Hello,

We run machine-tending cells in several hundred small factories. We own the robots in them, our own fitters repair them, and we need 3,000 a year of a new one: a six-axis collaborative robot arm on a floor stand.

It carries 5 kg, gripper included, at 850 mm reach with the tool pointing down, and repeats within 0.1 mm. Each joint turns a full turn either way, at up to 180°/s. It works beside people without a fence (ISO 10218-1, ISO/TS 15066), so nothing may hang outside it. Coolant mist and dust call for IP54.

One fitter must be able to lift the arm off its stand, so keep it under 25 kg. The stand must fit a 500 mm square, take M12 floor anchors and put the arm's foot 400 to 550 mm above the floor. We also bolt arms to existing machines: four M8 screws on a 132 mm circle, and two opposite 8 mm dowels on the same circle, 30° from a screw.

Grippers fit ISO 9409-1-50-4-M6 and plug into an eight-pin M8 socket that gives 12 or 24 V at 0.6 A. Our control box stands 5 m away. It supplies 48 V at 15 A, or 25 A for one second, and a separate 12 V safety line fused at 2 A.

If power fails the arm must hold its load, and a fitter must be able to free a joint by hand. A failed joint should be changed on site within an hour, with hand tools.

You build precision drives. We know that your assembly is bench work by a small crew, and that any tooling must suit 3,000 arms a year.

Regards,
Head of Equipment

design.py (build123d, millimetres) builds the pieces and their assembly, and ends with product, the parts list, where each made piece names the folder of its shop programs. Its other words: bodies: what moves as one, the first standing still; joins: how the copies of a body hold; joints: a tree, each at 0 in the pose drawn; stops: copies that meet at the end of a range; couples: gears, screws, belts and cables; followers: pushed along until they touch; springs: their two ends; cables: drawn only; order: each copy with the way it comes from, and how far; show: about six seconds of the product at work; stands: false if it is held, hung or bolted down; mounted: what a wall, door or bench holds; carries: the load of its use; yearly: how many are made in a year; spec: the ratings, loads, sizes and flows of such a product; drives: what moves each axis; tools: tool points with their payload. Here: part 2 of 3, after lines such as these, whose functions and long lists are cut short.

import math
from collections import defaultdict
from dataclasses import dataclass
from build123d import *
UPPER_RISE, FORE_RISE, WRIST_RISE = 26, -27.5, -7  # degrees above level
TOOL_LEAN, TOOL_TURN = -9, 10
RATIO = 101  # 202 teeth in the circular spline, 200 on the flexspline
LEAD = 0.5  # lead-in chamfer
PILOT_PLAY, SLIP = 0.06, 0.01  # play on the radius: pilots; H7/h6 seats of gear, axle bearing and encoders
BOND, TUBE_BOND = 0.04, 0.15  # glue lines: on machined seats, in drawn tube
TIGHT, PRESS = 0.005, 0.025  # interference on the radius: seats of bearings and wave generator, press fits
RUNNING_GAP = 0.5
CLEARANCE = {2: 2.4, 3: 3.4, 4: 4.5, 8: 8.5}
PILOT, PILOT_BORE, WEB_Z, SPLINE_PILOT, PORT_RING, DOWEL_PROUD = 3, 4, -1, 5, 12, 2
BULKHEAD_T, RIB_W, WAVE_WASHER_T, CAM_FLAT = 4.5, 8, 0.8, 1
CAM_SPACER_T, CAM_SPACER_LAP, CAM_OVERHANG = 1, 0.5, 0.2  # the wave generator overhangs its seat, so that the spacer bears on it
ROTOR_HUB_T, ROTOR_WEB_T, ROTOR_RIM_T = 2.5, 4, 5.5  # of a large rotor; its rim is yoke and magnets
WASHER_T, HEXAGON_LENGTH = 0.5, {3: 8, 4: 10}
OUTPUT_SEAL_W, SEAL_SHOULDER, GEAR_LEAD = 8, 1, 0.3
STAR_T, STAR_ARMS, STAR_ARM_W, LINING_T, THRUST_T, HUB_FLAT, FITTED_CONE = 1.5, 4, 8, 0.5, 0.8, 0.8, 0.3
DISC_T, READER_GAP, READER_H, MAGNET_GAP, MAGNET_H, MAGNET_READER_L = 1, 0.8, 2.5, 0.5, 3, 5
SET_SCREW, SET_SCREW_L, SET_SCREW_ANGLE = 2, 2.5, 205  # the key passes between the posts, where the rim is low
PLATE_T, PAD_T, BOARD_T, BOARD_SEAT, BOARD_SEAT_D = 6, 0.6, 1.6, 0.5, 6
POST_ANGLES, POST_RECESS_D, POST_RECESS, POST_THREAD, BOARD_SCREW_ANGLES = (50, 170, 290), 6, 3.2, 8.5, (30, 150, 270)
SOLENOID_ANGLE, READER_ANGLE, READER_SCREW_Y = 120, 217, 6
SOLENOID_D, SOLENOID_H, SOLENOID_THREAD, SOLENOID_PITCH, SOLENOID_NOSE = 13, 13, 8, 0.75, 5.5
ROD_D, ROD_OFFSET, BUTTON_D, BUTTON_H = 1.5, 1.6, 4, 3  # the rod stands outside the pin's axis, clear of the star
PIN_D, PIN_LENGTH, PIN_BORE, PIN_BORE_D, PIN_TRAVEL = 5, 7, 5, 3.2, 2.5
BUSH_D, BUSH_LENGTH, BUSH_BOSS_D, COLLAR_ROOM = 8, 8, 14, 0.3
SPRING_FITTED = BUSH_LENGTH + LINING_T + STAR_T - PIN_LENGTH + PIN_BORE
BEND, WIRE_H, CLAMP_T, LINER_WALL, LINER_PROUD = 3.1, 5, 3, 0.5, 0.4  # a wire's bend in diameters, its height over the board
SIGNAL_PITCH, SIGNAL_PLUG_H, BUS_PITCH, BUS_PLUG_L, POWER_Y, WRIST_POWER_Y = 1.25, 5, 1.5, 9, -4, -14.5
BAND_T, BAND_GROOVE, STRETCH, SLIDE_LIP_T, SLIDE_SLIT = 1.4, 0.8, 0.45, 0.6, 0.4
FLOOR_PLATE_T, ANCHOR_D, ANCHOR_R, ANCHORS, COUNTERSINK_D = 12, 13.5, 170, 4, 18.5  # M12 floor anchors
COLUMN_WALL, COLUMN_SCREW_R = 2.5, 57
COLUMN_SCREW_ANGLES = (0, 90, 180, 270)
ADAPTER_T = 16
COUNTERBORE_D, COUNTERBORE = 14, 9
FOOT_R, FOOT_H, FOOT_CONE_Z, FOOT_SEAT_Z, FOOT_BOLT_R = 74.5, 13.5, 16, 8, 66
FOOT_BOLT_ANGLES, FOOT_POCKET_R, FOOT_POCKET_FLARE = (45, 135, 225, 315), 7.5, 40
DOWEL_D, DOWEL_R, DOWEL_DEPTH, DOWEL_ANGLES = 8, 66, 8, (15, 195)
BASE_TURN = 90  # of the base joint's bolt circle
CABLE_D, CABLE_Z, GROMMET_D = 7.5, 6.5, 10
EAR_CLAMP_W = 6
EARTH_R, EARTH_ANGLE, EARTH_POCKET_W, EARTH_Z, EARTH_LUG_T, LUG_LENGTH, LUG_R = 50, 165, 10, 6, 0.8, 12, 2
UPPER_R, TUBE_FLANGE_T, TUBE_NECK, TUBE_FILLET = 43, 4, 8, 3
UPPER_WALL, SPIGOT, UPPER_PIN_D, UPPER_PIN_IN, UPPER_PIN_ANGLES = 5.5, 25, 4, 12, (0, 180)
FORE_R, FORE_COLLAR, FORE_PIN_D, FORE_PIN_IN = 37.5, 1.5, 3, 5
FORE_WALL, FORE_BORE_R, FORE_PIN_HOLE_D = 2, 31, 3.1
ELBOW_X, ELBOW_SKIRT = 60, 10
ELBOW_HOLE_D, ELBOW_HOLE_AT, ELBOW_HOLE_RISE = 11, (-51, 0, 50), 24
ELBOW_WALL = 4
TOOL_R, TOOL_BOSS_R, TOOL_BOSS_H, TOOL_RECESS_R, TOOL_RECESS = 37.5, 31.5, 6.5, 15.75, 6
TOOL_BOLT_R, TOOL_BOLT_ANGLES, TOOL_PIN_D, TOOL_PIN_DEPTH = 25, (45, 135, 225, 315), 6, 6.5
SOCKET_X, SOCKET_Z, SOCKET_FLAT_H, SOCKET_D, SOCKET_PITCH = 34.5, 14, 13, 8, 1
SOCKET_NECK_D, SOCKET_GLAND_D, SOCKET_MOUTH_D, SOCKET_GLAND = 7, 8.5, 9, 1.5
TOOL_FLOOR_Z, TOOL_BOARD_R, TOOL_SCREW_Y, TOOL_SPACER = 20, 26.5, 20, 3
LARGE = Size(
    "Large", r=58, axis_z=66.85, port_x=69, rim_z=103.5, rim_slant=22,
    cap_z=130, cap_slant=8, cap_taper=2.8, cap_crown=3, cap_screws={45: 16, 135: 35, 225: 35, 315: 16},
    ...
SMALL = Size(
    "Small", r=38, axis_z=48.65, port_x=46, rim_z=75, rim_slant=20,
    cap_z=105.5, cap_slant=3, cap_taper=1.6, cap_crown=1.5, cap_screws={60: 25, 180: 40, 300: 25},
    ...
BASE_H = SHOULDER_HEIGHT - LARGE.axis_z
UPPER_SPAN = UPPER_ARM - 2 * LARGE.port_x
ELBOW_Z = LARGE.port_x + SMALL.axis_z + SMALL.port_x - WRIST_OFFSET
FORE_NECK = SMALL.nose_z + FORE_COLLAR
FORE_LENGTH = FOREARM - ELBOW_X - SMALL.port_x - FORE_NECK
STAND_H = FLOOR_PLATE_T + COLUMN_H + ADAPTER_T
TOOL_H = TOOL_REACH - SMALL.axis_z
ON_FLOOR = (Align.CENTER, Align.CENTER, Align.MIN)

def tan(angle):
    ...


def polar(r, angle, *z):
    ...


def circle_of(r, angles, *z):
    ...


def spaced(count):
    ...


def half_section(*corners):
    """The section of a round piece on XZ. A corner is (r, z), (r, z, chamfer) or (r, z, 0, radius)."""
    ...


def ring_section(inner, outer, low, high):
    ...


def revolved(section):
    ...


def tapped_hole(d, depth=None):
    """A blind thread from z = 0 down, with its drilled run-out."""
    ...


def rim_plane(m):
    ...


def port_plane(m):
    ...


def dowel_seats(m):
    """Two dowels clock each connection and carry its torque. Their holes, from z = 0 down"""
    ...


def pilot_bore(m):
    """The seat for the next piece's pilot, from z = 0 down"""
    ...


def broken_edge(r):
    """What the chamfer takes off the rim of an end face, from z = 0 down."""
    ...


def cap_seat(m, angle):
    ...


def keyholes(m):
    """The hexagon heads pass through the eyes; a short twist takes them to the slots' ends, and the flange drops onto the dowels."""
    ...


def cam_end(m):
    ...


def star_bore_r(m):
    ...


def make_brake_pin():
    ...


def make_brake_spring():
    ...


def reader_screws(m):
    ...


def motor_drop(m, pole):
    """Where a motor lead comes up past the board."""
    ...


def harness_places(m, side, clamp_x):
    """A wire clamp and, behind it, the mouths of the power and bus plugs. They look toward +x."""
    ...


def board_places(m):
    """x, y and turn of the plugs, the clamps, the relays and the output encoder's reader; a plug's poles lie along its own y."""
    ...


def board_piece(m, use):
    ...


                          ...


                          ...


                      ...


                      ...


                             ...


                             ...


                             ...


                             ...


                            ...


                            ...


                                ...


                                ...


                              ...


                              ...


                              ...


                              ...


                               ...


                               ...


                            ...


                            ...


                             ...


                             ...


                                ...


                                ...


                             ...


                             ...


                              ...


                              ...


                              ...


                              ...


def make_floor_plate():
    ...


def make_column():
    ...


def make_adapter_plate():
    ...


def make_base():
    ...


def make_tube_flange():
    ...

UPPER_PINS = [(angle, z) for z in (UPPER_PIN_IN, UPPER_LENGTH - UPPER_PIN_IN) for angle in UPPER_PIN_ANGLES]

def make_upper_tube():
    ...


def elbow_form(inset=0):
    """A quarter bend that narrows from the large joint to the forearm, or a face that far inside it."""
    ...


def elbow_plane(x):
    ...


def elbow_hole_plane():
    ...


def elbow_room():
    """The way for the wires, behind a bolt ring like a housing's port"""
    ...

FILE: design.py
def make_elbow_bend():
    with BuildPart() as piece:
        add(elbow_form())
        with Locations(elbow_plane(ELBOW_X)):
            spigot = FORE_R - FORE_WALL - TUBE_BOND
            add(revolved(half_section((0, 0), (spigot, 0), (spigot, SPIGOT, LEAD), (0, SPIGOT))))
            add(broken_edge(SMALL.r), mode=Mode.SUBTRACT)
        add(elbow_room(), mode=Mode.SUBTRACT)
        with Locations(-Plane.XY):
            add(pilot_bore(LARGE), mode=Mode.SUBTRACT)
            add(broken_edge(LARGE.r), mode=Mode.SUBTRACT)
            add(dowel_seats(LARGE), mode=Mode.SUBTRACT)
            with Locations(*circle_of(LARGE.bolt_r, LARGE.bolt_angles)):
                add(tapped_hole(LARGE.screw), mode=Mode.SUBTRACT)
        with Locations(elbow_hole_plane()):
            Hole(ELBOW_HOLE_D / 2, 2 * ELBOW_WALL)
        with Locations(Plane((ELBOW_X + FORE_PIN_IN, 0, ELBOW_Z), z_dir=(0, 1, 0))):
            Hole(FORE_PIN_HOLE_D / 2)
    return piece.part


def forearm_tube_section():
    bore = FORE_R - FORE_WALL
    return half_section((bore, 0, LEAD), (FORE_R, 0, 0.3), (FORE_R, FORE_LENGTH, 0.3), (bore, FORE_LENGTH, LEAD))


FORE_PINS = [(90, FORE_PIN_IN), (270, FORE_PIN_IN), (0, FORE_LENGTH - FORE_PIN_IN), (180, FORE_LENGTH - FORE_PIN_IN)]  # angle, z


def make_forearm_tube():
    with BuildPart() as piece:
        revolve(forearm_tube_section(), Axis.Z)
        with Locations(*[Plane(polar(FORE_R, a, z), z_dir=polar(1, a, 0)) for a, z in FORE_PINS]):
            Hole(FORE_PIN_HOLE_D / 2, 5)
    return piece.part


def forearm_end_section():
    m, spigot = SMALL, FORE_R - FORE_WALL - TUBE_BOND
    return half_section(
        (m.pilot_r - 4, -PILOT, 1), (m.pilot_r - PILOT_PLAY, -PILOT, LEAD), (m.pilot_r - PILOT_PLAY, 0), (m.r, 0, 0.3), (m.r, m.flange_t, 0.3),
        (FORE_R, m.flange_t), (FORE_R, FORE_NECK, 0.3), (spigot, FORE_NECK), (spigot, FORE_NECK + SPIGOT, 1),
        (FORE_BORE_R, FORE_NECK + SPIGOT, LEAD), (FORE_BORE_R, m.nose_z + 4), (m.pilot_r - 4, m.nose_z + 4, 1))


def make_forearm_end():
    with BuildPart() as piece:
        revolve(forearm_end_section(), Axis.Z)
        # The spanner gap, and the ring in it, are wide enough for a standard spanner
        revolve(ring_section(SMALL.pilot_r, SMALL.r, SMALL.flange_t, SMALL.nose_z), Axis.Z, mode=Mode.SUBTRACT)
        extrude(keyholes(SMALL), SMALL.flange_t, mode=Mode.SUBTRACT)
        with Locations(Plane((0, 0, FORE_NECK + FORE_PIN_IN), z_dir=(1, 0, 0))):
            Hole(FORE_PIN_HOLE_D / 2)
    return piece.part


def forearm_ring_section():
    """At its free size; it is squeezed into the spanner gap."""
    return ring_section(SMALL.flange_r - STRETCH, FORE_R + 0.1, SMALL.flange_t - 0.3, SMALL.nose_z + 0.3)


def make_forearm_ring():
    return revolved(forearm_ring_section())


# ---- Tool flange
def tool_flange_section():
    shoulder = TOOL_H - TOOL_BOSS_H
    return half_section(
        (0, TOOL_FLOOR_Z), (SMALL.pilot_r, TOOL_FLOOR_Z), (SMALL.pilot_r, 0, LEAD), (TOOL_R, 0, LEAD), (TOOL_R, shoulder, 1),
        (TOOL_BOSS_R, shoulder), (TOOL_BOSS_R, TOOL_H, LEAD), (TOOL_RECESS_R, TOOL_H, LEAD),
        (TOOL_RECESS_R, TOOL_H - TOOL_RECESS), (0, TOOL_H - TOOL_RECESS))


def make_tool_flange():
    with BuildPart() as piece:
        revolve(tool_flange_section(), Axis.Z)
        with Locations(*circle_of(TOOL_BOLT_R, TOOL_BOLT_ANGLES, TOOL_H)):
            add(tapped_hole(6), mode=Mode.SUBTRACT)
        with Locations((TOOL_BOLT_R, 0, TOOL_H)):
            Hole(TOOL_PIN_D / 2, TOOL_PIN_DEPTH)
        with Locations(-Plane.XY), Locations(*circle_of(SMALL.bolt_r, SMALL.bolt_angles),
                                             *circle_of(TOOL_SCREW_Y, (90, 270), -TOOL_FLOOR_Z)):
            add(tapped_hole(3), mode=Mode.SUBTRACT)
        with Locations(-Plane.XY):
            add(dowel_seats(SMALL), mode=Mode.SUBTRACT)
        with Locations(Plane((SOCKET_X, 0, SOCKET_Z), x_dir=(0, 1, 0), z_dir=(1, 0, 0))):
            Box(2 * TOOL_R, SOCKET_FLAT_H, 5, align=ON_FLOOR, mode=Mode.SUBTRACT)
            Hole(SOCKET_D / 2, 10)
            CounterSinkHole(SOCKET_GLAND_D / 2, SOCKET_MOUTH_D / 2, SOCKET_GLAND, counter_sink_angle=90)
    return piece.part


TOOL_PLUGS = {**harness_places(SMALL, "axle", -9), "socket": (14, 0, 0)}


def make_tool_board():
    with BuildPart() as piece:
        Cylinder(TOOL_BOARD_R, BOARD_T, align=ON_FLOOR)
        with Locations((0, TOOL_SCREW_Y), (0, -TOOL_SCREW_Y)):
            Hole(3.2 / 2)
    return piece.part


# ---- Bought parts
def socket_screw(d, length):
    head, key = {2: (3.8, 1.5), 3: (5.5, 2.5), 4: (7, 3), 8: (13, 6)}[d]
    with BuildPart() as piece:
        revolve(half_section((0, -length), (d / 2, -length), (d / 2, 0), (head / 2, 0), (head / 2, d, d / 10), (0, d)), Axis.Z)
        with BuildSketch(Plane.XY.offset(d)):
            RegularPolygon(key / 2, 6, major_radius=False)
        extrude(amount=-0.55 * d, mode=Mode.SUBTRACT)
    return piece.part


def countersunk_screw(d, length):
    head = 1.12 * d
    with BuildPart() as piece:
        revolve(half_section((0, -length), (d / 2, -length), (d / 2, d / 2 - head), (head, 0), (0, 0)), Axis.Z)
        with BuildSketch():
            RegularPolygon(5 / 2, 6, major_radius=False)
        extrude(amount=-3, mode=Mode.SUBTRACT)
    return piece.part


def set_screw():
    with BuildPart() as piece:
        revolve(half_section((0, -SET_SCREW_L), (SET_SCREW / 2, -SET_SCREW_L, 0.25), (SET_SCREW / 2, 0), (0, 0)), Axis.Z)
        with BuildSketch():
            RegularPolygon(0.9 / 2, 6, major_radius=False)
        extrude(amount=-1, mode=Mode.SUBTRACT)
    return piece.part


def hexagon_screw(d):
    """With its captive washer, which bears on z = 0."""
    flats, head = {3: (5.5, 2), 4: (7, 2.8)}[d]
    with BuildPart() as piece:
        Cylinder(d, WASHER_T, align=ON_FLOOR)
        with BuildSketch(Plane.XY.offset(WASHER_T)):
            RegularPolygon(flats / 2, 6, major_radius=False)
        extrude(amount=head)
        Cylinder(d / 2, HEXAGON_LENGTH[d] - WASHER_T, align=(Align.CENTER, Align.CENTER, Align.MAX))
    return piece.part


def pan_screw(length):
    with BuildPart() as piece:
        revolve(half_section((0, -length), (1.5, -length), (1.5, 0), (2.8, 0), (2.8, 2.4, 0, 1.3), (0, 2.4)), Axis.Z)
        with BuildSketch(Plane.XY.offset(2.4)):
            Rectangle(2.8, 0.7)
            Rectangle(0.7, 2.8)
        extrude(amount=-1.4, mode=Mode.SUBTRACT)
    return piece.part


def dowel(d, length):
    return revolved(half_section((0, 0), (d / 2, 0, d / 10), (d / 2, length, d / 10), (0, length)))


def sleeve(bore, outside, length):
    return revolved(ring_section(bore / 2, outside / 2, 0, length))


def ball_track(bore, outside, width, play):
    """The line between a bearing's rings; the row of balls goes with the outer one."""
    r = bore / 2 + 0.16 * (outside - bore) + play
    return (r + 3 * play, 0), (r, 0.35 * width), (r - 0.5, 0.5 * width), (r, 0.65 * width), (r + 3 * play, width)


def inner_ring(bore, outside, width):
    return revolved(half_section((bore / 2, width), (bore / 2, 0), *ball_track(bore, outside, width, 0)))


def outer_ring(bore, outside, width):
    return revolved(half_section((outside / 2, width), (outside / 2, 0), *ball_track(bore, outside, width, 0.05)))


def o_ring(bore, cord):
    with BuildPart() as piece:
        Torus((bore + cord) / 2, cord / 2)
    return piece.part


def lip_seal(bore, outside, width):
    lip, back = bore / 2 - 0.2, outside / 2 + 0.15  # as sold, with its oversize
    return revolved(half_section((lip + 0.6, 0), (back, 0), (back, width), (back - 1, width), (back - 1, 1.2),
                                 (lip + 1.5, 1.2), (lip + 1.2, 0.8 * width), (lip + 0.4, 0.8 * width), (lip, 0.6 * width)))


def spline_o_ring(m):
    return 2 * m.mesh_r + (3 if m is LARGE else 1.5), 1 if m is LARGE else 0.6


def brim_o_ring(m):
    return 2 * m.spline_r + 4, m.cord


def disc_spring(m):
    """As fitted, pressed to where its force hardly changes with height; the small one's slots are left out"""
    bore, outside, t, _ = m.disc_spring
    return revolved(half_section((outside / 2, 0), (outside / 2, t), (bore / 2, t + FITTED_CONE), (bore / 2, FITTED_CONE)))


def circlip(m):
    """At its free size; it grips the groove's root."""
    root, t = m.circlip[0] / 2, m.circlip[1]
    with BuildPart() as piece:
        with BuildSketch():
            with Locations((-0.7, 0)):
                Circle(1.2 * root)
            with Locations((root + 1.6, 2.6), (root + 1.6, -2.6)):
                Circle(2.1)
                Circle(1, mode=Mode.SUBTRACT)
            Circle(root - 0.25, mode=Mode.SUBTRACT)
            Rectangle(2 * root, 1.6, align=(Align.MIN, Align.CENTER), mode=Mode.SUBTRACT)
        extrude(amount=t)
    return piece.part


def face_groove(bore, cord, z, way):
    return ring_section(bore / 2 - 0.2 * cord, bore / 2 + 1.2 * cord, z, z + way * 0.8 * cord)


def circular_spline(m):
    with BuildPart() as piece:
        revolve(half_section((m.mesh_r, m.gear_z), (m.spline_r - SLIP, m.gear_z, LEAD), (m.spline_r - SLIP, m.gear_z + m.spline_t),
                             (m.mesh_r, m.gear_z + m.spline_t)), Axis.Z)
        revolve(face_groove(*spline_o_ring(m), m.gear_z, 1), Axis.Z, mode=Mode.SUBTRACT)
        with Locations(*circle_of(m.spline_bolt_r, spaced(m.spline_bolts))):
            Hole(CLEARANCE[m.screw] / 2)
    return piece.part


def raceway(m, play):
    """The V in which the crossed rollers run, from the brim downward."""
    r, middle, roller = m.spline_r + play, m.race_z + m.race_t / 2, m.screw
    return (r, middle + roller), (r + roller, middle), (r, middle - roller)


def inner_race(m):
    """The output screws pass the circular spline and clamp it and the flange to this ring."""
    low, high = m.gear_z + m.spline_t, m.race_z + m.race_t - 1
    with BuildPart() as piece:
        revolve(half_section((m.mesh_r + 1, low), (m.mesh_r + 1, high), (m.spline_r, high), *raceway(m, 0), (m.spline_r, low)), Axis.Z)
        with Locations(*circle_of(m.spline_bolt_r, spaced(m.spline_bolts), low)):
            Hole(m.screw / 2, m.spline_thread_end - low)
    return piece.part


def outer_race(m):
    bore, high = m.spline_r + 0.05, m.race_z + m.race_t
    with BuildPart() as piece:
        revolve(half_section((m.gear_r - SLIP, m.race_z), (m.gear_r - SLIP, high), (bore, high), *raceway(m, 0.05), (bore, m.race_z)), Axis.Z)
        with Locations(*circle_of(m.gear_bolt_r, spaced(m.gear_bolts))):
            Hole(CLEARANCE[m.screw] / 2)
    return piece.part


def flexspline(m):
    teeth, bore, brim = m.mesh_r - 0.05, m.mesh_r - 0.9, m.brim_z - m.brim_t
    with BuildPart() as piece:
        revolve(half_section(
            (bore, m.gear_z + 1), (teeth, m.gear_z + 1), (teeth, m.gear_z + m.spline_t), (bore + 0.4, m.gear_z + m.spline_t),
            (bore + 0.4, m.brim_z - 1), (m.spline_r + 0.5, m.brim_z - 1), (m.spline_r + 0.5, brim), (m.gear_r - SLIP, brim),
            (m.gear_r - SLIP, m.brim_z, LEAD), (m.spline_r + 0.5, m.brim_z), (m.spline_r + 0.5, m.brim_z - 0.5),
            (bore, m.brim_z - 0.5)), Axis.Z)
        revolve(face_groove(*brim_o_ring(m), m.brim_z, -1), Axis.Z, mode=Mode.SUBTRACT)
        with Locations(*circle_of(m.gear_bolt_r, spaced(m.gear_bolts))):
            Hole(CLEARANCE[m.screw] / 2)
    return piece.part


def wave_generator(m):
    low, high, rim = m.gear_z + CAM_SPACER_T, m.gear_z + m.spline_t, m.mesh_r - 0.95
    with BuildPart() as piece:
        revolve(half_section((0, low), (rim, low, LEAD), (rim, high, LEAD), (m.cam_seat_r + 3, high),
                             (m.cam_seat_r + 3, cam_end(m)), (0, cam_end(m))), Axis.Z)
        with BuildSketch():
            Circle(m.cam_seat_r)
            with Locations((m.cam_seat_r - CAM_FLAT + SLIP, 0)):
                Rectangle(5, 20, align=(Align.MIN, Align.CENTER), mode=Mode.SUBTRACT)
        extrude(amount=m.brim_z, mode=Mode.SUBTRACT)
    return piece.part


def cam_spacer(m):
    """It holds the wave generator against the shaft's shoulder, and passes its thrust to the front bearing's inner ring"""
    return sleeve(m.motor_bearing[0] + 2 * PILOT_PLAY, 2 * (m.cam_seat_r + CAM_SPACER_LAP), CAM_SPACER_T)


def stator(m):
    """Each coil is wound round one tooth, so the end turns are short"""
    bore, turns, end = m.rotor_r + 0.5, m.stator_r - 2, m.stator_z + m.stator_length
    return revolved(half_section(
        (bore + 1, m.stator_z, 1), (turns, m.stator_z, 1), (turns, m.stack_z), (m.stator_r - BOND, m.stack_z),
        (m.stator_r - BOND, m.stack_end), (turns, m.stack_end), (turns, end, 1), (bore + 1, end, 1),
        (bore + 1, m.stack_end), (bore, m.stack_end), (bore, m.stack_z), (bore + 1, m.stack_z)))


def rotor(m):
    """The magnets overhang the stack. A large rotor is hollow between its hub and its rim"""
    low, high = m.stack_z - 1, m.stack_end + 1
    with BuildPart() as piece:
        revolve(half_section((m.rotor_seat_r, low), (m.rotor_r, low), (m.rotor_r, high), (m.rotor_seat_r, high, 0.3)), Axis.Z)
        if m is LARGE:
            revolve(ring_section(m.rotor_seat_r + ROTOR_HUB_T, m.rotor_r - ROTOR_RIM_T, low, high - ROTOR_WEB_T), Axis.Z, mode=Mode.SUBTRACT)
    return piece.part


def set_screw_places(m):
    """The seat's radius and the screw's height for both encoders' hubs."""
    return {"encoder disc": (m.hub_bore_r, (m.disc_z + DISC_T + m.shaft_end) / 2),
            "magnet ring": (m.axle_bearing[0] / 2, m.board_top - 1.2)}


def encoder_hub(section, seat_r, z):
    with BuildPart() as piece:
        revolve(section, Axis.Z)
        with Locations(Plane((seat_r, 0, z), z_dir=(1, 0, 0))):
            Hole(SET_SCREW / 2, SET_SCREW_L + 0.5)
    return piece.part


def encoder_disc(m):
    """It stands on the brake hub, and is turned to bring its commutation tracks in line with the rotor."""
    bore, hub, face = m.hub_bore_r, m.hub_bore_r + SET_SCREW_L, m.disc_z + DISC_T
    return encoder_hub(half_section((bore, m.disc_z), (m.disc_r, m.disc_z), (m.disc_r, face), (hub, face), (hub, m.shaft_end), (bore, m.shaft_end)),
                       *set_screw_places(m)["encoder disc"])


def motor_reader(m):
    with BuildPart() as piece:
        with Locations((m.disc_r - 3, 0)):
            Box(12, 7, READER_H, align=(Align.MIN, Align.CENTER, Align.MAX))
        with BuildSketch():
            with Locations((m.disc_r + 5, 0)):
                SlotCenterToCenter(2 * READER_SCREW_Y, 5, rotation=90)
                with Locations((0, READER_SCREW_Y), (0, -READER_SCREW_Y)):
                    Circle(CLEARANCE[2] / 2, mode=Mode.SUBTRACT)
        extrude(amount=-1)
    return piece.part


def magnet_ring(m):
    bore, low = m.axle_bearing[0] / 2, m.plate_z + m.axle_bearing[2]
    return encoder_hub(half_section((bore, low), (bore + 1.2, low), (bore + 1.2, low + RUNNING_GAP), (m.magnet_r, low + RUNNING_GAP),
                                    (m.magnet_r, m.axle_end), (bore, m.axle_end)), *set_screw_places(m)["magnet ring"])


def axle_liner(m):
    """It stands out of both mouths, so that the twisting wires touch no metal."""
    return revolved(ring_section(m.axle_bore_r - LINER_WALL, m.axle_bore_r + 2 * PRESS, WEB_Z - LINER_PROUD, m.axle_end + LINER_PROUD))


def guide_bush():
    return revolved(half_section((PIN_D / 2, 0), (BUSH_D / 2 + SLIP, 0, LEAD), (BUSH_D / 2 + SLIP, BUSH_LENGTH), (PIN_D / 2, BUSH_LENGTH, 0.3)))


def block(x, y, z):
    with BuildPart() as piece:
        Box(x, y, z, align=ON_FLOOR)
    return piece.part


def plug(poles, pitch, height):
    """An upright header with its latched plug in it."""
    depth, width = pitch + 2.5, poles * pitch + 2
    with BuildPart() as piece:
        Box(depth, width, 0.7 * height, align=ON_FLOOR)
        Box(depth - 1, width - 1, height, align=ON_FLOOR)
        with Locations((0.5, 0)):
            Box(depth - 1, 1.5, height, align=ON_FLOOR)  # key
    return piece.part


def side_plug(poles, pitch, length):
    """A side-entry header with its latched plug in it; the wires leave at x = 0. The plug alone passes the axle's liner."""
    width, height = poles * pitch + 0.5, pitch + 1.5
    with BuildPart() as piece:
        with Locations((-length, 0)):
            Box(0.65 * length, width + 2, WIRE_H + height / 2 + 1, align=(Align.MIN, Align.CENTER, Align.MIN))
        with Locations((-length, 0, WIRE_H)):
            Box(length, width, height, align=(Align.MIN, Align.CENTER, Align.CENTER))
    return piece.part


def wire_clamp(m):
    """Snapped on once the plugs are in, it keeps the wires' twist from them."""
    with BuildPart() as piece:
        Box(CLAMP_T, m.clamp_w, WIRE_H + m.wire / 2 + 1.5, align=ON_FLOOR)
        with Locations((0, 0, WIRE_H)):
            Box(CLAMP_T, m.clamp_w - 1.6, m.wire, mode=Mode.SUBTRACT)
    return piece.part


# The solenoid's parts stand on the heat plate's top. With the cap off, a finger on the button frees the brake without power.
CORE_R, CORE_LOW, CORE_HIGH = 3, 5, SOLENOID_H - 1
ROD_LENGTH = SMALL.plate_z + PLATE_T - SMALL.star_z - STAR_T


def solenoid():
    rod, core, button, floor = ROD_D / 2 + 0.05, CORE_R + 0.05, BUTTON_D / 2 + 0.05, CORE_LOW - PIN_TRAVEL
    return revolved(half_section(
        (rod, -SOLENOID_NOSE), (SOLENOID_THREAD / 2, -SOLENOID_NOSE), (SOLENOID_THREAD / 2, 0), (SOLENOID_D / 2, 0),
        (SOLENOID_D / 2, SOLENOID_H), (button, SOLENOID_H), (button, CORE_HIGH), (core, CORE_HIGH), (core, floor), (rod, floor)))


def plunger():
    rod, button, top = ROD_D / 2, BUTTON_D / 2, SOLENOID_H + BUTTON_H
    return revolved(half_section((0, -ROD_LENGTH), (rod, -ROD_LENGTH), (rod, CORE_LOW), (CORE_R, CORE_LOW), (CORE_R, CORE_HIGH),
                                 (button, CORE_HIGH), (button, top, 0.3), (0, top)))


def tool_socket():
    with BuildPart() as piece:
        revolve(half_section((0, -7), (SOCKET_D / 2, -7), (SOCKET_D / 2, -SOCKET_GLAND), (SOCKET_NECK_D / 2, -SOCKET_GLAND),
                             (SOCKET_NECK_D / 2, 0), (5, 0), (5, 2), (SOCKET_D / 2, 2),
                             (SOCKET_D / 2, 8, LEAD), (3, 8), (3, 3), (0, 3)), Axis.Z)
        with Locations((0, 0, 3), *circle_of(1.9, spaced(7), 3)):
            Cylinder(0.3, 4, align=ON_FLOOR)
    return piece.part


def grommet():
    bore, seat, tail = CABLE_D / 2, GROMMET_D / 2 + 0.25, LARGE.pilot_r - FOOT_R - EAR_CLAMP_W - 2
    return revolved(half_section((bore, tail), (seat, tail, LEAD), (seat, 0), (seat + 1, 0), (seat + 1, 1.5, LEAD), (bore, 1.5)))


def ear_clamp():
    """Closed on the grommet's tail, it grips the cable and bears on the base's wall when the cable is pulled."""
    with BuildPart() as piece:
        with BuildSketch():
            Circle(GROMMET_D / 2 + 0.5)
            with Locations((0, GROMMET_D / 2 + 1)):
                RectangleRounded(4, 3.5, 1)
            Circle(GROMMET_D / 2 - 0.1, mode=Mode.SUBTRACT)
        extrude(amount=EAR_CLAMP_W)
    return piece.part


def earth_lug():
    """Its eye lies on z = 0, and its barrel points along -x."""
    with BuildPart() as piece:
        with BuildSketch():
            Circle(4)
            Rectangle(10, 3, align=(Align.MAX, Align.CENTER))
            Circle(4.3 / 2, mode=Mode.SUBTRACT)
        extrude(amount=EARTH_LUG_T)
        with Locations(Plane((-LUG_LENGTH, 0, LUG_R), z_dir=(1, 0, 0))):
            Cylinder(LUG_R - 0.1, 5, align=ON_FLOOR)
    return piece.part


def blanking_plug():
    return revolved(half_section((0, 0), (ELBOW_HOLE_D / 2 + 0.25, 0), (ELBOW_HOLE_D / 2 + 0.25, 5, LEAD), (4, 5), (4, 1.5), (0, 1.5)))


def cable_plug():
    return revolved(half_section((0, 0), (6, 0), (8, 14), (11, 14), (11, 45), (13, 45), (13, 62, 1), (9, 62), (9, 54), (0, 54)))


# ---- Frames: each housing, and each output clocked to the port that it is bolted to
def port(m):
    return port_plane(m).location


FLIP = Rot(180, 0, 0)
BASE = Pos(0, 0, STAND_H)
EARTH = BASE * Rot(0, 0, EARTH_ANGLE) * Pos(EARTH_R, 0, EARTH_Z) * FLIP
J1 = BASE * Pos(0, 0, BASE_H)
J2 = J1 * port(LARGE) * Rot(0, 0, 90 + UPPER_RISE)
UPPER = J2 * port(LARGE)
J3 = UPPER * Pos(0, 0, UPPER_SPAN) * FLIP * port(LARGE).inverse()
ELBOW = J3 * Rot(0, 0, 180 + FORE_RISE - UPPER_RISE) * FLIP
FORE = ELBOW * Pos(ELBOW_X, 0, ELBOW_Z) * Rot(0, 90, 0)
ELBOW_PLUG = ELBOW * elbow_hole_plane().location * Pos(0, 0, -1) * FLIP
FORE_END = FORE * Pos(0, 0, FORE_LENGTH + FORE_NECK) * FLIP
J4 = FORE_END * port(SMALL).inverse()
J5 = J4 * Rot(0, 0, 180 + FORE_RISE - WRIST_RISE) * port(SMALL).inverse()
J6 = J5 * Rot(0, 0, 90 + TOOL_LEAN) * port(SMALL).inverse()
TOOL = J6 * Rot(0, 0, TOOL_TURN) * FLIP
TOOL_BOARD = TOOL * Pos(0, 0, TOOL_FLOOR_Z - TOOL_SPACER) * FLIP
CABLE_PLUG = Plane((150, -420, 13), z_dir=(0, -1, 0)).location

places, bodies = defaultdict(list), defaultdict(list, base=[])
joins, joints, couples, followers, drives, springs, stops, cables = [], [], [], [], [], [], [], []


def point(frame, *at):
    return list((frame * Pos(*at)).position)


def way(frame, *along):
    return list(Vector(point(frame, *along)) - frame.position)


def put(piece, body, *locations):
    """Notes where copies of a piece stand and what they move with, and gives their names."""
    names = [f"{piece}-{len(places[piece]) + k + 1}" for k in range(len(locations))]
    places[piece] += locations
    bodies[body] += names
    return names


def put_round(piece, body, frame, r, angles, z):
    return put(piece, body, *[frame * Rot(0, 0, a) * Pos(r, 0, z) * Rot(0, 0, 30) for a in angles])


def step(copies, frame, along, travel=140):
    return {"put": copies, "from": way(frame, *along), "travel": travel}


def group(name, first, *steps):
    return {"group": name, "steps": [{"put": first}, *steps]}


def join(kind, first, *others):
    joins.extend([first[0], other, kind] for copies in others for other in copies)


def run(body, frame, radius, *corners):
    """A wire's points along straight lines, with the corners rounded."""
    corners = [Vector(c) for c in corners]
    headings = [(b - a).normalized() for a, b in zip(corners, corners[1:])]
    points = [(corners[0], headings[0])]
    for corner, before, after in zip(corners[1:], headings, headings[1:]):
        back = radius * tan(before.get_angle(after) / 2)
        if (corner - before * back - points[-1][0]).length > 1:
            points.append((corner - before * back, before))
        points.append((corner + after * back, after))
    if len(points) > 1 and (corners[-1] - points[-1][0]).length < 1:
        points.pop()
    return [[body, point(frame, *p), way(frame, *d)] for p, d in [*points, (corners[-1], headings[-1])]]


def backward(points):
    return [[body, at, [-v for v in along]] for body, at, along in points[::-1]]


def wire(d, colour, points):
    cables.append({"d": d, "finish": f"{colour} plastic", "through": points})


def keyhole_bolts(m, body, flange):
    """The hexagon screws are started 2 high and twisted into the keyholes; the spanner then draws the flange onto its dowels."""
    bolts = put_round(f"Hexagon screw M{m.screw}", body, flange, m.bolt_r, m.bolt_angles, m.flange_t)
    return {**step(bolts, flange, DOWN, 20), "turn": {"at": point(flange, 0, 0, 0), "axis": way(flange, *UP), "angle": m.twist}}


def joint_dowels(m, body, face, seat):
    """Without the screws' friction, a pair bears 380 N m in large connections and 130 in small ones."""
    pins = put_round(f"{m.name} joint dowel", body, face, m.bolt_r, m.dowel_angles, DOWEL_PROUD - m.dowel[1])
    join("press", seat, pins)
    return step(pins, face, UP, 20)


def pole(at, use, lane, pitch):
    """Where a lane's wire leaves its plug, over the board's top. Plugs of one kind have one pinout, so every lead is wired pin to pin."""
    side = "port" if use == "port" else "axle"
    x, y, _ = at[f"{side} bus" if lane == 2 else f"{use} power"]
    return x, y if lane == 2 else y + (0.5 - lane) * pitch, WIRE_H


def to_axis(body, board, m, at, lane, use="axle", wires=None, way_on=-1):
    """From the plug through the clamp, and round into the joint's axis."""
    wires = wires or m
    (x, y, z), lane_y = pole(at, use, lane, wires.pitch), (1 - lane) * m.lane
    return run(body, board, wires.bend, (x, y, z), (at["axle clamp"][0] + CLAMP_T / 2 + m.wire, y, z), (0, lane_y, z),
               (0, lane_y, z + way_on * (wires.bend + 3)))


UP, DOWN = (0, 0, 1), (0, 0, -1)
LANES = ("red", "black", "yellow")  # +48 V, 0 V, and a cable with the RS-485 pair and the stop line, side by side

class Module:
    """One joint: its copies, joins, motion, leads and steps of assembly."""

    def __init__(self, name, m, frame, output, case, driven, carried):
        """case and driven: the bodies of housing and output; carried: the housing rides on its own output."""
        self.name, self.m, self.frame, self.output, self.case, self.driven = name, m, frame, output, case, driven
        self.spinning, self.slipping = f"{name} rotor", f"{name} brake star"
        self.pushing, self.blocking = f"{name} plunger", f"{name} brake pin"
        self.board, self.steps = frame * Pos(0, 0, m.board_top), []
        cam, fixed_gear, output_gear, motor = self.drive_train()
        self.brake_and_board()
        self.covers()
        at, axis = point(frame, 0, 0, m.race_z + m.race_t / 2), way(frame, *UP)
        on, moves = (driven, case) if carried else (case, driven)
        released = {f"{name} brake": PIN_TRAVEL}
        joints.extend([
            {"name": name, "type": "hinge", "on": on, "moves": moves, "at": at, "axis": axis, "range": [-360, 360], "after": released},
            {"name": f"{name} motor", "type": "hinge", "on": case, "moves": self.spinning, "at": at, "axis": axis, "after": released},
            {"name": f"{name} slip", "type": "hinge", "on": self.spinning, "moves": self.slipping, "axis": axis, "after": released,
             "at": point(frame, 0, 0, m.star_z + STAR_T / 2), "holds_by": self.friction},
            {"name": f"{name} brake", "type": "slide", "on": case, "moves": self.pushing, "axis": way(frame, *DOWN),
             "range": [0, PIN_TRAVEL], "at": point(frame, *polar(m.solenoid_r, SOLENOID_ANGLE, m.board_top))},
            {"name": f"{name} pin", "type": "slide", "on": case, "moves": self.blocking, "axis": way(frame, *DOWN),
             "range": [0, PIN_TRAVEL], "at": point(frame, *polar(m.pin_r, SOLENOID_ANGLE, m.collar_z - PIN_TRAVEL))}])
        couples.append({"follows": f"{name} motor", "drive": name, "ratio": -RATIO if carried else RATIO,
                        "between": cam + (fixed_gear if carried else output_gear), "unit": True})
        # Large: 1.5 and 2.1 N m x 101 x 0.75, with 40 V of back EMF at full speed. Small: the gear's limits, with 38 V.
        # The large motor's lasting 1.5 N m are 15.6 kPa of shear in its air gap, 60 across and 17 long.
        rated, peak = (110, 150) if m is LARGE else (11, 28)
        drives.append({"joint": name, "by": motor, "rated": rated, "peak": peak, "speed": 180, "brake": True})

    def own(self, piece, body, z=0, turn=0):
        """A copy of a piece of this size, on the axis."""
        frame = self.output if body == self.driven else self.frame
        return put(f"{self.m.name} {piece}", body, frame * Pos(0, 0, z) * Rot(0, 0, turn))

    def step(self, copies, along, travel=140):
        return step(copies, self.frame, along, travel)

    def unit(self, name, along, first, *steps):
        """Built aside, then put in as one."""
        return [group(f"{self.name} {name}", first, *steps), self.step([f"@{self.name} {name}"], along)]

    def drive_train(self):
        m, own, step, case, driven, spinning = self.m, self.own, self.step, self.case, self.driven, self.spinning
        self.housing = own("housing", case)
        coils, magnets, self.shaft = own("stator", case), own("rotor", spinning), own("motor shaft", spinning)
        washer = own("wave washer", case, m.washer_z)
        rear = own("motor bearing outer", case, m.bulkhead_z), own("motor bearing inner", spinning, m.bulkhead_z)
        front = own("motor bearing outer", driven, m.front_z), own("motor bearing inner", spinning, m.front_z)
        adapter, shaft_seal = own("gear adapter", case), put(f"{m.name} shaft seal", case, self.frame * Pos(0, 0, m.shoulder_z) * FLIP)
        front_seal = own("front seal", driven, m.front_seal_z)  # all three lips look toward the grease
        hat, outer, inner = own("flexspline", case), own("crossed roller outer", case), own("crossed roller inner", driven)
        spline, cam, spacer = own("circular spline", driven), own("wave generator", spinning), own("cam spacer", spinning, m.gear_z)
        brim_ring = own("brim O-ring", case, m.brim_z - 0.4 * brim_o_ring(m)[1])
        spline_ring = own("spline O-ring", driven, m.gear_z + 0.4 * spline_o_ring(m)[1])
        gear_screws = put_round(f"Screw M{m.screw}x{m.gear_screw}", case, self.frame * FLIP,
                                m.gear_bolt_r, spaced(m.gear_bolts), -m.race_z)
        seal, flange, self.axle = own("output seal", case, m.band_z), own("output flange", driven), own("hollow axle", driven)
        liner = own("axle liner", driven)
        flange_screws = put_round(f"Screw M{m.screw}x{m.spline_screw}", driven, self.output * FLIP,
                                  m.spline_bolt_r, spaced(m.spline_bolts), -WEB_Z)
        self.bolts = keyhole_bolts(m, driven, self.output)
        dowels = joint_dowels(m, case, self.frame * port(m), self.housing)
        bush = put("Guide bush", case, self.frame * Pos(*polar(m.pin_r, SOLENOID_ANGLE, m.collar_z - BUSH_LENGTH)))
        join("glue", self.housing, coils)
        join("glue", self.shaft, magnets)
        join("press", self.housing, seal, bush)
        join("press", self.shaft, rear[1], front[1], cam)
        join("press", adapter, shaft_seal)
        join("press", flange, front_seal)
        join("glue", flange, self.axle)  # the two come out together once the magnet ring's set screw is loose
        join("press", self.axle, liner)
        self.steps += [
            dowels, step(bush, UP, 60), step(coils, DOWN), step(washer, DOWN),
            *self.unit("shaft", DOWN, self.shaft, step(magnets, DOWN), step(rear[0] + rear[1], UP, 30))]
        self.gearing = [
            *self.unit("adapter", DOWN, adapter, step(shaft_seal, UP, 20)),
            step(brim_ring, DOWN), step(hat + outer + inner + spline + cam, DOWN), step(gear_screws, DOWN),
            step(spacer, DOWN, 30), step(front[0] + front[1], DOWN, 30), step(seal, DOWN, 30), step(spline_ring, DOWN, 30),
            *self.unit("output", DOWN, flange, step(front_seal, UP, 30), step(self.axle, UP, 30), step(liner, UP)),
            step(flange_screws, DOWN, 40)]
        return cam, hat, spline, coils + magnets

    def brake_and_board(self):
        m, own, step, case, frame, spinning = self.m, self.own, self.step, self.case, self.frame, self.spinning
        hub, clip = own("brake hub", spinning), own("circlip", spinning, m.clip_z)
        linings = own("brake lining", spinning, m.collar_z), own("brake lining", spinning, m.star_z + STAR_T)
        thrust, cone = own("thrust washer", spinning, m.thrust_z), own("disc spring", spinning, m.thrust_z + THRUST_T)
        star = own("brake star", self.slipping, m.star_z, SOLENOID_ANGLE + 180 / STAR_ARMS)
        self.friction = linings[1] + star
        hubs, outward = frame * Rot(0, 0, SET_SCREW_ANGLE), polar(1, SET_SCREW_ANGLE, 0)
        disc, magnet = put(f"{m.name} encoder disc", spinning, hubs), put(f"{m.name} magnet ring", self.driven, hubs)
        disc_screw, magnet_screw = (put("Set screw", body, hubs * Pos(r + SET_SCREW_L - SLIP, 0, z) * Rot(0, 90, 0))
                                    for body, (r, z) in zip((spinning, self.driven), set_screw_places(m).values()))
        plate = own("heat plate", case, m.plate_z)
        bearing = own("axle bearing outer", case, m.plate_z), own("axle bearing inner", self.driven, m.plate_z)
        reader = own("encoder reader", case, m.plate_z, READER_ANGLE)
        reader_bolts = put("Screw M2x5", case, *[frame * Pos(x, y, m.plate_z - 1) * FLIP for x, y in reader_screws(m)])
        seat = frame * Pos(*polar(m.solenoid_r, SOLENOID_ANGLE, m.plate_z + PLATE_T))
        floor = frame * Pos(*polar(m.pin_r, SOLENOID_ANGLE, m.collar_z - BUSH_LENGTH))
        coil, core = put("Solenoid", case, seat), put("Solenoid plunger", self.pushing, seat)
        pin, spring = put("Brake pin", self.blocking, floor * Pos(0, 0, SPRING_FITTED - PIN_BORE)), put("Brake spring", case, floor)
        springs.append({"copy": spring[0], "from": [case, point(floor, 0, 0, 0)], "to": [self.blocking, point(floor, 0, 0, SPRING_FITTED)]})
        followers.append({"joint": f"{self.name} pin", "between": pin + core, "toward": -1})
        stops.extend({"joint": f"{self.name} brake", "at": end, "between": core + coil} for end in (0, PIN_TRAVEL))
        pad, board = own("thermal pad", case, m.plate_z + PLATE_T), own("drive board", case, m.board_z)
        soldered = [put(board_piece(m, use), case, self.board * Pos(x, y) * Rot(0, 0, turn))[0] for use, (x, y, turn) in board_places(m).items()]
        plate_screws = put_round("Screw M3x10", case, frame, m.post_r, POST_ANGLES, m.plate_z + PLATE_T - POST_RECESS)
        screws = put_round("Screw M3x6", case, frame, m.board_screw_r, BOARD_SCREW_ANGLES, m.board_top)
        join("press", self.shaft, hub)
        join("clamp", clip, hub)
        join("solder", board, soldered)  # only the headers are soldered; their plugs unlatch
        # Hub, wave generator and front bearing are pressed on while the shaft's far end stands on the anvil, so no bearing takes the force.
        self.steps += [
            step(spring, UP, 60), step(pin, UP, 60),
            *self.unit("brake", UP, hub, *[step(ring, UP, 15) for ring in (linings[0], star, linings[1], thrust, cone, clip)]),
            *self.gearing, step(disc, UP, 60), step(disc_screw, outward, 60),
            step(bearing[0] + bearing[1], UP, 60), step(magnet, UP, 60), step(magnet_screw, outward, 60),
            *self.unit("plate", UP, plate, step(reader, DOWN, 20), step(reader_bolts, DOWN, 20), step(coil + core, UP, 30)),
            step(plate_screws, UP, 60), step(pad, UP, 60),
            *self.unit("board", UP, board, step(soldered, UP, 20)), step(screws, UP, 60)]
        self.leads()

    def leads(self):
        """Motor phases, the solenoid's two leads and the motor encoder's cable, each to its plug."""
        m, at = self.m, board_places(self.m)
        level_z, under, signal_top = m.board_top + WIRE_H, m.deck_z + 2, m.board_top + SIGNAL_PLUG_H
        window_r, _, window_w = m.lead_window
        for k, colour in enumerate(("brown", "blue", "white")):  # they rise outside the star's circle, and are potted in the window
            x, y = motor_drop(m, k)
            start = polar(window_r + window_w / 2 - 2 * m.motor_lead, math.degrees(math.atan2(y, x)))
            wire(m.motor_lead, colour, run(self.case, self.frame, BEND * m.motor_lead, (*start, m.stator_z + m.stator_length),
                                           (*start, under), (x, y, under), (x, y, level_z), (at["motor"][0], y, level_z)))
        x, y, _ = at["brake"]
        for side, colour in ((-1, "red"), (1, "black")):
            lead_y, lead_z = y + side * SIGNAL_PITCH / 2, signal_top + 4
            wire(0.9, colour, run(self.case, self.frame, 4, (x - 4, lead_y, lead_z), (x, lead_y, lead_z), (x, lead_y, signal_top)))
        wire(1.2, "grey", run(self.case, self.frame * Rot(0, 0, READER_ANGLE), 4, (m.disc_r + 9, 0, m.plate_z - 1.3),
                              (m.drop_x, 0, m.plate_z - 1.3), (m.drop_x, 0, signal_top + 4), (m.drop_x - 8, 0, signal_top + 4),
                              (m.drop_x - 8, 0, signal_top)))  # flat, eight cores

    def axle_run(self, lane, use="axle", wires=None):
        """Into the hollow axle. The loose wires twist from this clamp to the next board's."""
        return to_axis(self.case, self.board, self.m, board_places(self.m), lane, use, wires)

    def axle_mouth(self, lane):
        return [[self.driven, point(self.output, 0, (lane - 1) * self.m.lane, 8), way(self.output, *DOWN)]]

    def port_run(self, lane):
        """From the plug over the board's edge, down the moat and through the window to the middle of the port."""
        m = self.m
        x, y, _ = pole(board_places(m), "port", lane, m.pitch)
        z, lane_y, sill = m.board_top + WIRE_H, (lane - 1) * m.lane, m.moat_z + m.wire
        across = (-0.5, 1.5, 0)[lane] * m.lane  # red and black cross on the way down
        return run(self.case, self.frame, m.bend, (x, y, z), (m.drop_x, y, z),
                   (m.drop_x + across, lane_y, sill + 6), (m.port_x + 1, lane_y, m.axis_z), (m.port_x + 8, lane_y, m.axis_z))

    def covers(self):
        m, frame, case = self.m, self.frame, self.case
        slide, band = self.own("slide ring", case), self.own("flat ring", case)
        join("press", band, self.housing)  # it also shuts the slide ring in
        # When the hexagon screws are tight, the slit slide ring is sprung on and the flat ring is rolled over it from the barrel.
        self.rings = [{"put": ring, "in_place": "opened"} for ring in (slide, band)]
        gasket = put(f"{m.name} cap gasket", case, frame * rim_plane(m).location)
        cover = self.own("cap", case)
        screws = [put(f"Cap screw M3x{length}", case, frame * Pos(*cap_seat(m, angle)))[0] for angle, length in m.cap_screws.items()]
        self.closing = [self.step(gasket, UP, 60), self.step(cover, UP, 60), self.step(screws, UP, 60)]

    def built(self):
        return group(self.name + " module", self.housing, *self.steps, self.bolts)

    def whole(self):
        return [f"@{self.name} module"]


# ---- The arm, from the floor outward
floor_plate, column = put("Floor plate", "base", Location()), put("Column", "base", Pos(0, 0, FLOOR_PLATE_T))
floor_screws = put_round("Countersunk screw M8x30", "base", FLIP, COLUMN_SCREW_R, COLUMN_SCREW_ANGLES, 1.12 * 8 - COUNTERSINK_D / 2)
adapter_plate = put("Adapter plate", "base", BASE * Pos(0, 0, -ADAPTER_T))
column_screws = put_round("Screw M8x25", "base", BASE, COLUMN_SCREW_R, COLUMN_SCREW_ANGLES, -COUNTERBORE)
dowels = put_round("Base dowel", "base", BASE, DOWEL_R, DOWEL_ANGLES, -DOWEL_DEPTH)
base = put("Base", "base", BASE)
foot_screws = put_round("Screw M8x30", "base", BASE, FOOT_BOLT_R, FOOT_BOLT_ANGLES, FOOT_SEAT_Z)
cable_grommet = put("Grommet", "base", BASE * Pos(0, -FOOT_R, CABLE_Z) * Rot(90, 0, 0))
cable_clamp = put("Ear clamp", "base", BASE * Pos(0, EAR_CLAMP_W + 0.4 - LARGE.pilot_r, CABLE_Z) * Rot(90, 0, 0))
box_plug = put("Cable plug", "base", CABLE_PLUG)
earth, earth_screw = put("Earth lug", "base", EARTH), put("Screw M4x8", "base", EARTH * Pos(0, 0, EARTH_LUG_T))
join("press", adapter_plate, dowels)
join("press", base, cable_grommet)
join("crimp", cable_clamp, cable_grommet)

# Every axis has its full range, but the controller keeps the arm off itself and its stand. So wrist 1 doesn't pass 185 degrees
# while wrist 2 stands between 39 and 159, where the last cap would meet the forearm.
modules = j1, j2, j3, j4, j5, j6 = (
    Module("base", LARGE, J1, J1 * Rot(0, 0, BASE_TURN), "shoulder link", "base", True),
    Module("shoulder", LARGE, J2, J1 * port(LARGE), "upper arm", "shoulder link", True),
    Module("elbow", LARGE, J3, ELBOW * FLIP, "upper arm", "forearm", False),
    Module("wrist 1", SMALL, J4, J5 * port(SMALL), "forearm", "wrist link 1", False),
    Module("wrist 2", SMALL, J5, J6 * port(SMALL), "wrist link 1", "wrist link 2", False),
    Module("wrist 3", SMALL, J6, TOOL * FLIP, "wrist link 2", "tool", False))

tube_flanges = put("Tube flange", "upper arm", UPPER, J3 * port(LARGE))
upper_tube = put("Upper tube", "upper arm", UPPER * Pos(0, 0, TUBE_NECK))
tube_screws = [put_round("Screw M4x10", "upper arm", end, LARGE.bolt_r, LARGE.port_angles, TUBE_FLANGE_T) for end in places["Tube flange"]]
upper_pins = put("Upper arm pin", "upper arm",
                 *[UPPER * Rot(0, 0, a) * Pos(UPPER_R - 0.1, 0, TUBE_NECK + z) * Rot(0, -90, 0) for a, z in UPPER_PINS])
join("glue", upper_tube, tube_flanges)
join("press", upper_tube, upper_pins)

elbow_bend, forearm_tube = put("Elbow bend", "forearm", ELBOW), put("Forearm tube", "forearm", FORE)
elbow_plug = put("Blanking plug", "forearm", ELBOW_PLUG)
forearm_end, forearm_ring = put("Forearm end", "forearm", FORE_END), put("Forearm ring", "forearm", FORE_END)
forearm_pins = put("Forearm pin", "forearm", *[FORE * Rot(0, 0, a) * Pos(FORE_R - 0.5, 0, z) * Rot(0, -90, 0) for a, z in FORE_PINS])
forearm_bolts = keyhole_bolts(SMALL, "forearm", FORE_END)
join("glue", forearm_tube, elbow_bend, forearm_end, forearm_pins)
join("press", elbow_bend, elbow_plug)

tool_flange, tool_board = put("Tool flange", "tool", TOOL), put("Tool board", "tool", TOOL_BOARD)
socket = put("Tool socket", "tool", TOOL * Pos(SOCKET_X, 0, SOCKET_Z) * Rot(0, 90, 0))
socket_seal = put("Socket O-ring", "tool", places["Tool socket"][0] * Pos(0, 0, -SOCKET_GLAND / 2))
tool_spacers = put_round("Tool spacer", "tool", TOOL_BOARD, TOOL_SCREW_Y, (90, 270), -TOOL_SPACER)
tool_screws = put_round("Screw M3x10", "tool", TOOL_BOARD, TOOL_SCREW_Y, (90, 270), BOARD_T)
tool_plugs = [put(board_piece(SMALL, use), "tool", TOOL_BOARD * Pos(x, y, BOARD_T))[0] for use, (x, y, _) in TOOL_PLUGS.items()]
join("solder", tool_board, tool_plugs)


def beside_tube(end):
    """A tube flange's screws come in from the side, then along the tube."""
    frame = places["Tube flange"][end]
    return [{"put": [screw], "path": [way(frame, 0, 0, 25), way(frame, *polar(300, angle, 0))]}
            for screw, angle in zip(tube_screws[end], LARGE.port_angles)]


order = [
    {"put": column}, step(floor_plate, BASE, DOWN, 30), step(floor_screws, BASE, DOWN, 40),
    step(adapter_plate, BASE, UP, 30), step(column_screws + dowels, BASE, UP, 40),
    group("foot", base, joint_dowels(LARGE, "base", j1.output, base), step(earth, BASE, DOWN, 20), step(earth_screw, BASE, DOWN, 20)),
    step(["@foot"], BASE, UP, 30),
    step(foot_screws, BASE, UP, 40), step(cable_grommet, BASE, (0, -1, 0), 45), step(cable_clamp, BASE, (0, 1, 0), 15),
    step(box_plug, BASE, UP, 40),
    j1.built(), step(j1.whole(), j1.output, UP, 30), *j1.rings,
    j2.built(), step(j2.whole(), j2.output, UP, 30), *j2.rings,
    group("upper tube", upper_tube, step(tube_flanges[:1], UPPER, DOWN, 40), step(tube_flanges[1:], UPPER, UP, 40),
          *[step([pin], UPPER, polar(1, a, 0), 15) for pin, (a, _) in zip(upper_pins, UPPER_PINS)]),
    step(["@upper tube"], UPPER, UP, 30), *beside_tube(0),
    j3.built(), step(j3.whole(), UPPER, UP, 30), *beside_tube(1),
    group("lower arm", elbow_bend, joint_dowels(LARGE, "forearm", j3.output, elbow_bend),
          step(forearm_tube, FORE, UP, 40), step(forearm_end, FORE, UP, 40),
          *[step([pin], FORE, polar(1, a, 0), 15) for pin, (a, _) in zip(forearm_pins, FORE_PINS)],
          step(elbow_plug, ELBOW_PLUG, DOWN, 25), forearm_bolts),
    step(["@lower arm"], j3.output, DOWN, 30), *j3.rings,
    j4.built(), step(j4.whole(), FORE_END, DOWN, 30), {"put": forearm_ring, "in_place": "opened"},
    j5.built(), step(j5.whole(), j4.output, DOWN, 30), *j4.rings,
    j6.built(), step(j6.whole(), j5.output, DOWN, 30), *j5.rings,
    group("tool end", tool_flange, joint_dowels(SMALL, "tool", j6.output, tool_flange),
          group("sealed socket", socket, step(socket_seal, TOOL, (-1, 0, 0), 15)), step(["@sealed socket"], TOOL, (1, 0, 0), 20),
          step(tool_spacers, TOOL, DOWN, 30),
          group("tool circuit", tool_board, step(tool_plugs, TOOL, DOWN, 15)), step(["@tool circuit"], TOOL, DOWN, 30),
          step(tool_screws, TOOL, DOWN, 40)),
    step(["@tool end"], j6.output, DOWN, 30), *j6.rings,
    *[closing for module in modules for closing in module.closing]]

# ---- Wires from board to board
# The base cable is 6 m long; its first 0.7 m are drawn
wire(CABLE_D, "#d6d4c6", run("base", BASE, 30, (0, -30, CABLE_Z), (0, -105, CABLE_Z), (60, -160, -140), (150, -260, 13 - STAND_H),
                             (150, -420, 13 - STAND_H)))
wire(LARGE.wire, "green", run("base", BASE, 8, (0, -30, EARTH_Z - LUG_R), (0, 0, EARTH_Z - LUG_R),
                              polar(EARTH_R - LUG_LENGTH, EARTH_ANGLE, EARTH_Z - LUG_R)))
for lane, colour in enumerate(LANES):
    wide = (lane - 1) * LARGE.lane
    wire(LARGE.wire, colour, run("base", BASE, 10, (-wide, -30, CABLE_Z), (-wide, 0, CABLE_Z), (-wide, 0, BASE_H + 8)) + backward(j1.axle_run(lane)))
    wire(LARGE.wire, colour, j1.port_run(lane) + backward(j2.axle_run(lane)))
    wire(LARGE.wire, colour, j2.port_run(lane) + [["upper arm", point(UPPER, wide, 0, UPPER_SPAN / 2), way(UPPER, *UP)]]
         + backward(j3.port_run(lane)))
    bend = run("forearm", ELBOW, 35, (0, -wide, 5), (0, -wide, ELBOW_Z), (ELBOW_X + SPIGOT, -wide, ELBOW_Z))
    wire(SMALL.wire, colour, j3.axle_run(lane, "wrist", SMALL) + j3.axle_mouth(lane) + bend + backward(j4.port_run(lane)))
    wire(SMALL.wire, colour, j4.axle_run(lane) + backward(j5.port_run(lane)))
    wire(SMALL.wire, colour, j5.axle_run(lane) + backward(j6.port_run(lane)))
    wire(SMALL.wire, colour, j6.axle_run(lane) + backward(to_axis("tool", TOOL_BOARD * Pos(0, 0, BOARD_T), SMALL, TOOL_PLUGS, lane, way_on=1)))
wire(1.5, "grey", [["tool", point(TOOL, TOOL_PLUGS["socket"][0] + 1.8, 0, SOCKET_Z - 1), way(TOOL, 1, 0, 0)],
                   ["tool", point(TOOL, SOCKET_X - 7, 0, SOCKET_Z - 1), way(TOOL, 1, 0, 0)]])  # flat, eight cores


def placed(name, piece):
    return [place * piece for place in places[name]]


if __name__ == "__main__":
    assembly = Compound(children=[
        *placed("Floor plate", make_floor_plate()),  # Floor plate
        *placed("Column", make_column()),  # Column
        *placed("Adapter plate", make_adapter_plate()),  # Adapter plate
        *placed("Base", make_base()),  # Base
        *placed("Tube flange", make_tube_flange()),  # Tube flange
        *placed("Upper tube", make_upper_tube()),  # Upper tube
        *placed("Elbow bend", make_elbow_bend()),  # Elbow bend
        *placed("Forearm tube", make_forearm_tube()),  # Forearm tube
        *placed("Forearm end", make_forearm_end()),  # Forearm end
        *placed("Forearm ring", make_forearm_ring()),  # Forearm ring
        *placed("Tool flange", make_tool_flange()),  # Tool flange
        *placed("Tool board", make_tool_board()),  # Tool board
        *placed("Brake pin", make_brake_pin()),  # Brake pin
        *placed("Brake spring", make_brake_spring()),  # Brake spring
        *placed("Large housing", make_large_housing()),  # Large housing
        *placed("Large cap", make_large_cap()),  # Large cap
        *placed("Large cap gasket", make_large_cap_gasket()),  # Large cap gasket
        *placed("Large slide ring", make_large_slide_ring()),  # Large slide ring
        *placed("Large flat ring", make_large_flat_ring()),  # Large flat ring
        *placed("Large output flange", make_large_output_flange()),  # Large output flange
        *placed("Large hollow axle", make_large_hollow_axle()),  # Large hollow axle
        *placed("Large motor shaft", make_large_motor_shaft()),  # Large motor shaft
        *placed("Large gear adapter", make_large_gear_adapter()),  # Large gear adapter
        *placed("Large brake hub", make_large_brake_hub()),  # Large brake hub
        *placed("Large brake star", make_large_brake_star()),  # Large brake star
        *placed("Large thrust washer", make_large_thrust_washer()),  # Large thrust washer
        *placed("Large heat plate", make_large_heat_plate()),  # Large heat plate
        *placed("Large thermal pad", make_large_thermal_pad()),  # Large thermal pad
        *placed("Large drive board", make_large_drive_board()),  # Large drive board
        *placed("Large stator", stator(LARGE)),  # Large stator
        *placed("Large rotor", rotor(LARGE)),  # Large rotor
        *placed("Large circular spline", circular_spline(LARGE)),  # Large circular spline
        *placed("Large crossed roller inner", inner_race(LARGE)),  # Large crossed roller inner
        *placed("Large crossed roller outer", outer_race(LARGE)),  # Large crossed roller outer
        *placed("Large flexspline", flexspline(LARGE)),  # Large flexspline
        *placed("Large wave generator", wave_generator(LARGE)),  # Large wave generator
        *placed("Large cam spacer", cam_spacer(LARGE)),  # Large cam spacer
        *placed("Large motor bearing inner", inner_ring(*LARGE.motor_bearing)),  # Large motor bearing inner
        *placed("Large motor bearing outer", outer_ring(*LARGE.motor_bearing)),  # Large motor bearing outer
        *placed("Large axle bearing inner", inner_ring(*LARGE.axle_bearing)),  # Large axle bearing inner
        *placed("Large axle bearing outer", outer_ring(*LARGE.axle_bearing)),  # Large axle bearing outer
        *placed("Large wave washer", sleeve(LARGE.motor_bearing[1] - 4, LARGE.motor_bearing[1] - 0.2, WAVE_WASHER_T)),  # Large wave washer
        *placed("Large shaft seal", lip_seal(*LARGE.shaft_seal)),  # Large shaft seal
        *placed("Large front seal", lip_seal(*LARGE.front_seal)),  # Large front seal
        *placed("Large output seal", lip_seal(2 * LARGE.pilot_r, 2 * LARGE.seal_r, OUTPUT_SEAL_W)),  # Large output seal
        *placed("Large spline O-ring", o_ring(*spline_o_ring(LARGE))),  # Large spline O-ring
        *placed("Large brim O-ring", o_ring(*brim_o_ring(LARGE))),  # Large brim O-ring
        *placed("Large disc spring", disc_spring(LARGE)),  # Large disc spring
        *placed("Large brake lining", sleeve(2 * star_bore_r(LARGE), 2 * LARGE.star_r, LINING_T)),  # Large brake lining
        *placed("Large circlip", circlip(LARGE)),  # Large circlip
        *placed("Large encoder disc", encoder_disc(LARGE)),  # Large encoder disc
        *placed("Large encoder reader", motor_reader(LARGE)),  # Large encoder reader
        *placed("Large magnet ring", magnet_ring(LARGE)),  # Large magnet ring
        *placed("Large power plug", side_plug(2, LARGE.pitch, LARGE.plug_length)),  # Large power plug
        *placed("Large motor plug", side_plug(3, LARGE.pitch, LARGE.plug_length)),  # Large motor plug
        *placed("Large wire clamp", wire_clamp(LARGE)),  # Large wire clamp
        *placed("Large axle liner", axle_liner(LARGE)),  # Large axle liner
        *placed("Large joint dowel", dowel(*LARGE.dowel)),  # Large joint dowel
        *placed("Small housing", make_small_housing()),  # Small housing
        *placed("Small cap", make_small_cap()),  # Small cap
        *placed("Small cap gasket", make_small_cap_gasket()),  # Small cap gasket
        *placed("Small slide ring", make_small_slide_ring()),  # Small slide ring
        *placed("Small flat ring", make_small_flat_ring()),  # Small flat ring
        *placed("Small output flange", make_small_output_flange()),  # Small output flange
        *placed("Small hollow axle", make_small_hollow_axle()),  # Small hollow axle
        *placed("Small motor shaft", make_small_motor_shaft()),  # Small motor shaft
        *placed("Small gear adapter", make_small_gear_adapter()),  # Small gear adapter
        *placed("Small brake hub", make_small_brake_hub()),  # Small brake hub
        *placed("Small brake star", make_small_brake_star()),  # Small brake star
        *placed("Small thrust washer", make_small_thrust_washer()),  # Small thrust washer
        *placed("Small heat plate", make_small_heat_plate()),  # Small heat plate
        *placed("Small thermal pad", make_small_thermal_pad()),  # Small thermal pad
        *placed("Small drive board", make_small_drive_board()),  # Small drive board
        *placed("Small stator", stator(SMALL)),  # Small stator
        *placed("Small rotor", rotor(SMALL)),  # Small rotor
        *placed("Small circular spline", circular_spline(SMALL)),  # Small circular spline
        *placed("Small crossed roller inner", inner_race(SMALL)),  # Small crossed roller inner
        *placed("Small crossed roller outer", outer_race(SMALL)),  # Small crossed roller outer
        *placed("Small flexspline", flexspline(SMALL)),  # Small flexspline
        *placed("Small wave generator", wave_generator(SMALL)),  # Small wave generator
        *placed("Small cam spacer", cam_spacer(SMALL)),  # Small cam spacer
        *placed("Small motor bearing inner", inner_ring(*SMALL.motor_bearing)),  # Small motor bearing inner
        *placed("Small motor bearing outer", outer_ring(*SMALL.motor_bearing)),  # Small motor bearing outer
        *placed("Small axle bearing inner", inner_ring(*SMALL.axle_bearing)),  # Small axle bearing inner
        *placed("Small axle bearing outer", outer_ring(*SMALL.axle_bearing)),  # Small axle bearing outer
        *placed("Small wave washer", sleeve(SMALL.motor_bearing[1] - 4, SMALL.motor_bearing[1] - 0.2, WAVE_WASHER_T)),  # Small wave washer
        *placed("Small shaft seal", lip_seal(*SMALL.shaft_seal)),  # Small shaft seal
        *placed("Small front seal", lip_seal(*SMALL.front_seal)),  # Small front seal
        *placed("Small output seal", lip_seal(2 * SMALL.pilot_r, 2 * SMALL.seal_r, OUTPUT_SEAL_W)),  # Small output seal
        *placed("Small spline O-ring", o_ring(*spline_o_ring(SMALL))),  # Small spline O-ring
        *placed("Small brim O-ring", o_ring(*brim_o_ring(SMALL))),  # Small brim O-ring
        *placed("Small disc spring", disc_spring(SMALL)),  # Small disc spring
        *placed("Small brake lining", sleeve(2 * star_bore_r(SMALL), 2 * SMALL.star_r, LINING_T)),  # Small brake lining
        *placed("Small circlip", circlip(SMALL)),  # Small circlip
        *placed("Small encoder disc", encoder_disc(SMALL)),  # Small encoder disc
        *placed("Small encoder reader", motor_reader(SMALL)),  # Small encoder reader
        *placed("Small magnet ring", magnet_ring(SMALL)),  # Small magnet ring
        *placed("Small power plug", side_plug(2, SMALL.pitch, SMALL.plug_length)),  # Small power plug
        *placed("Small motor plug", side_plug(3, SMALL.pitch, SMALL.plug_length)),  # Small motor plug
        *placed("Small wire clamp", wire_clamp(SMALL)),  # Small wire clamp
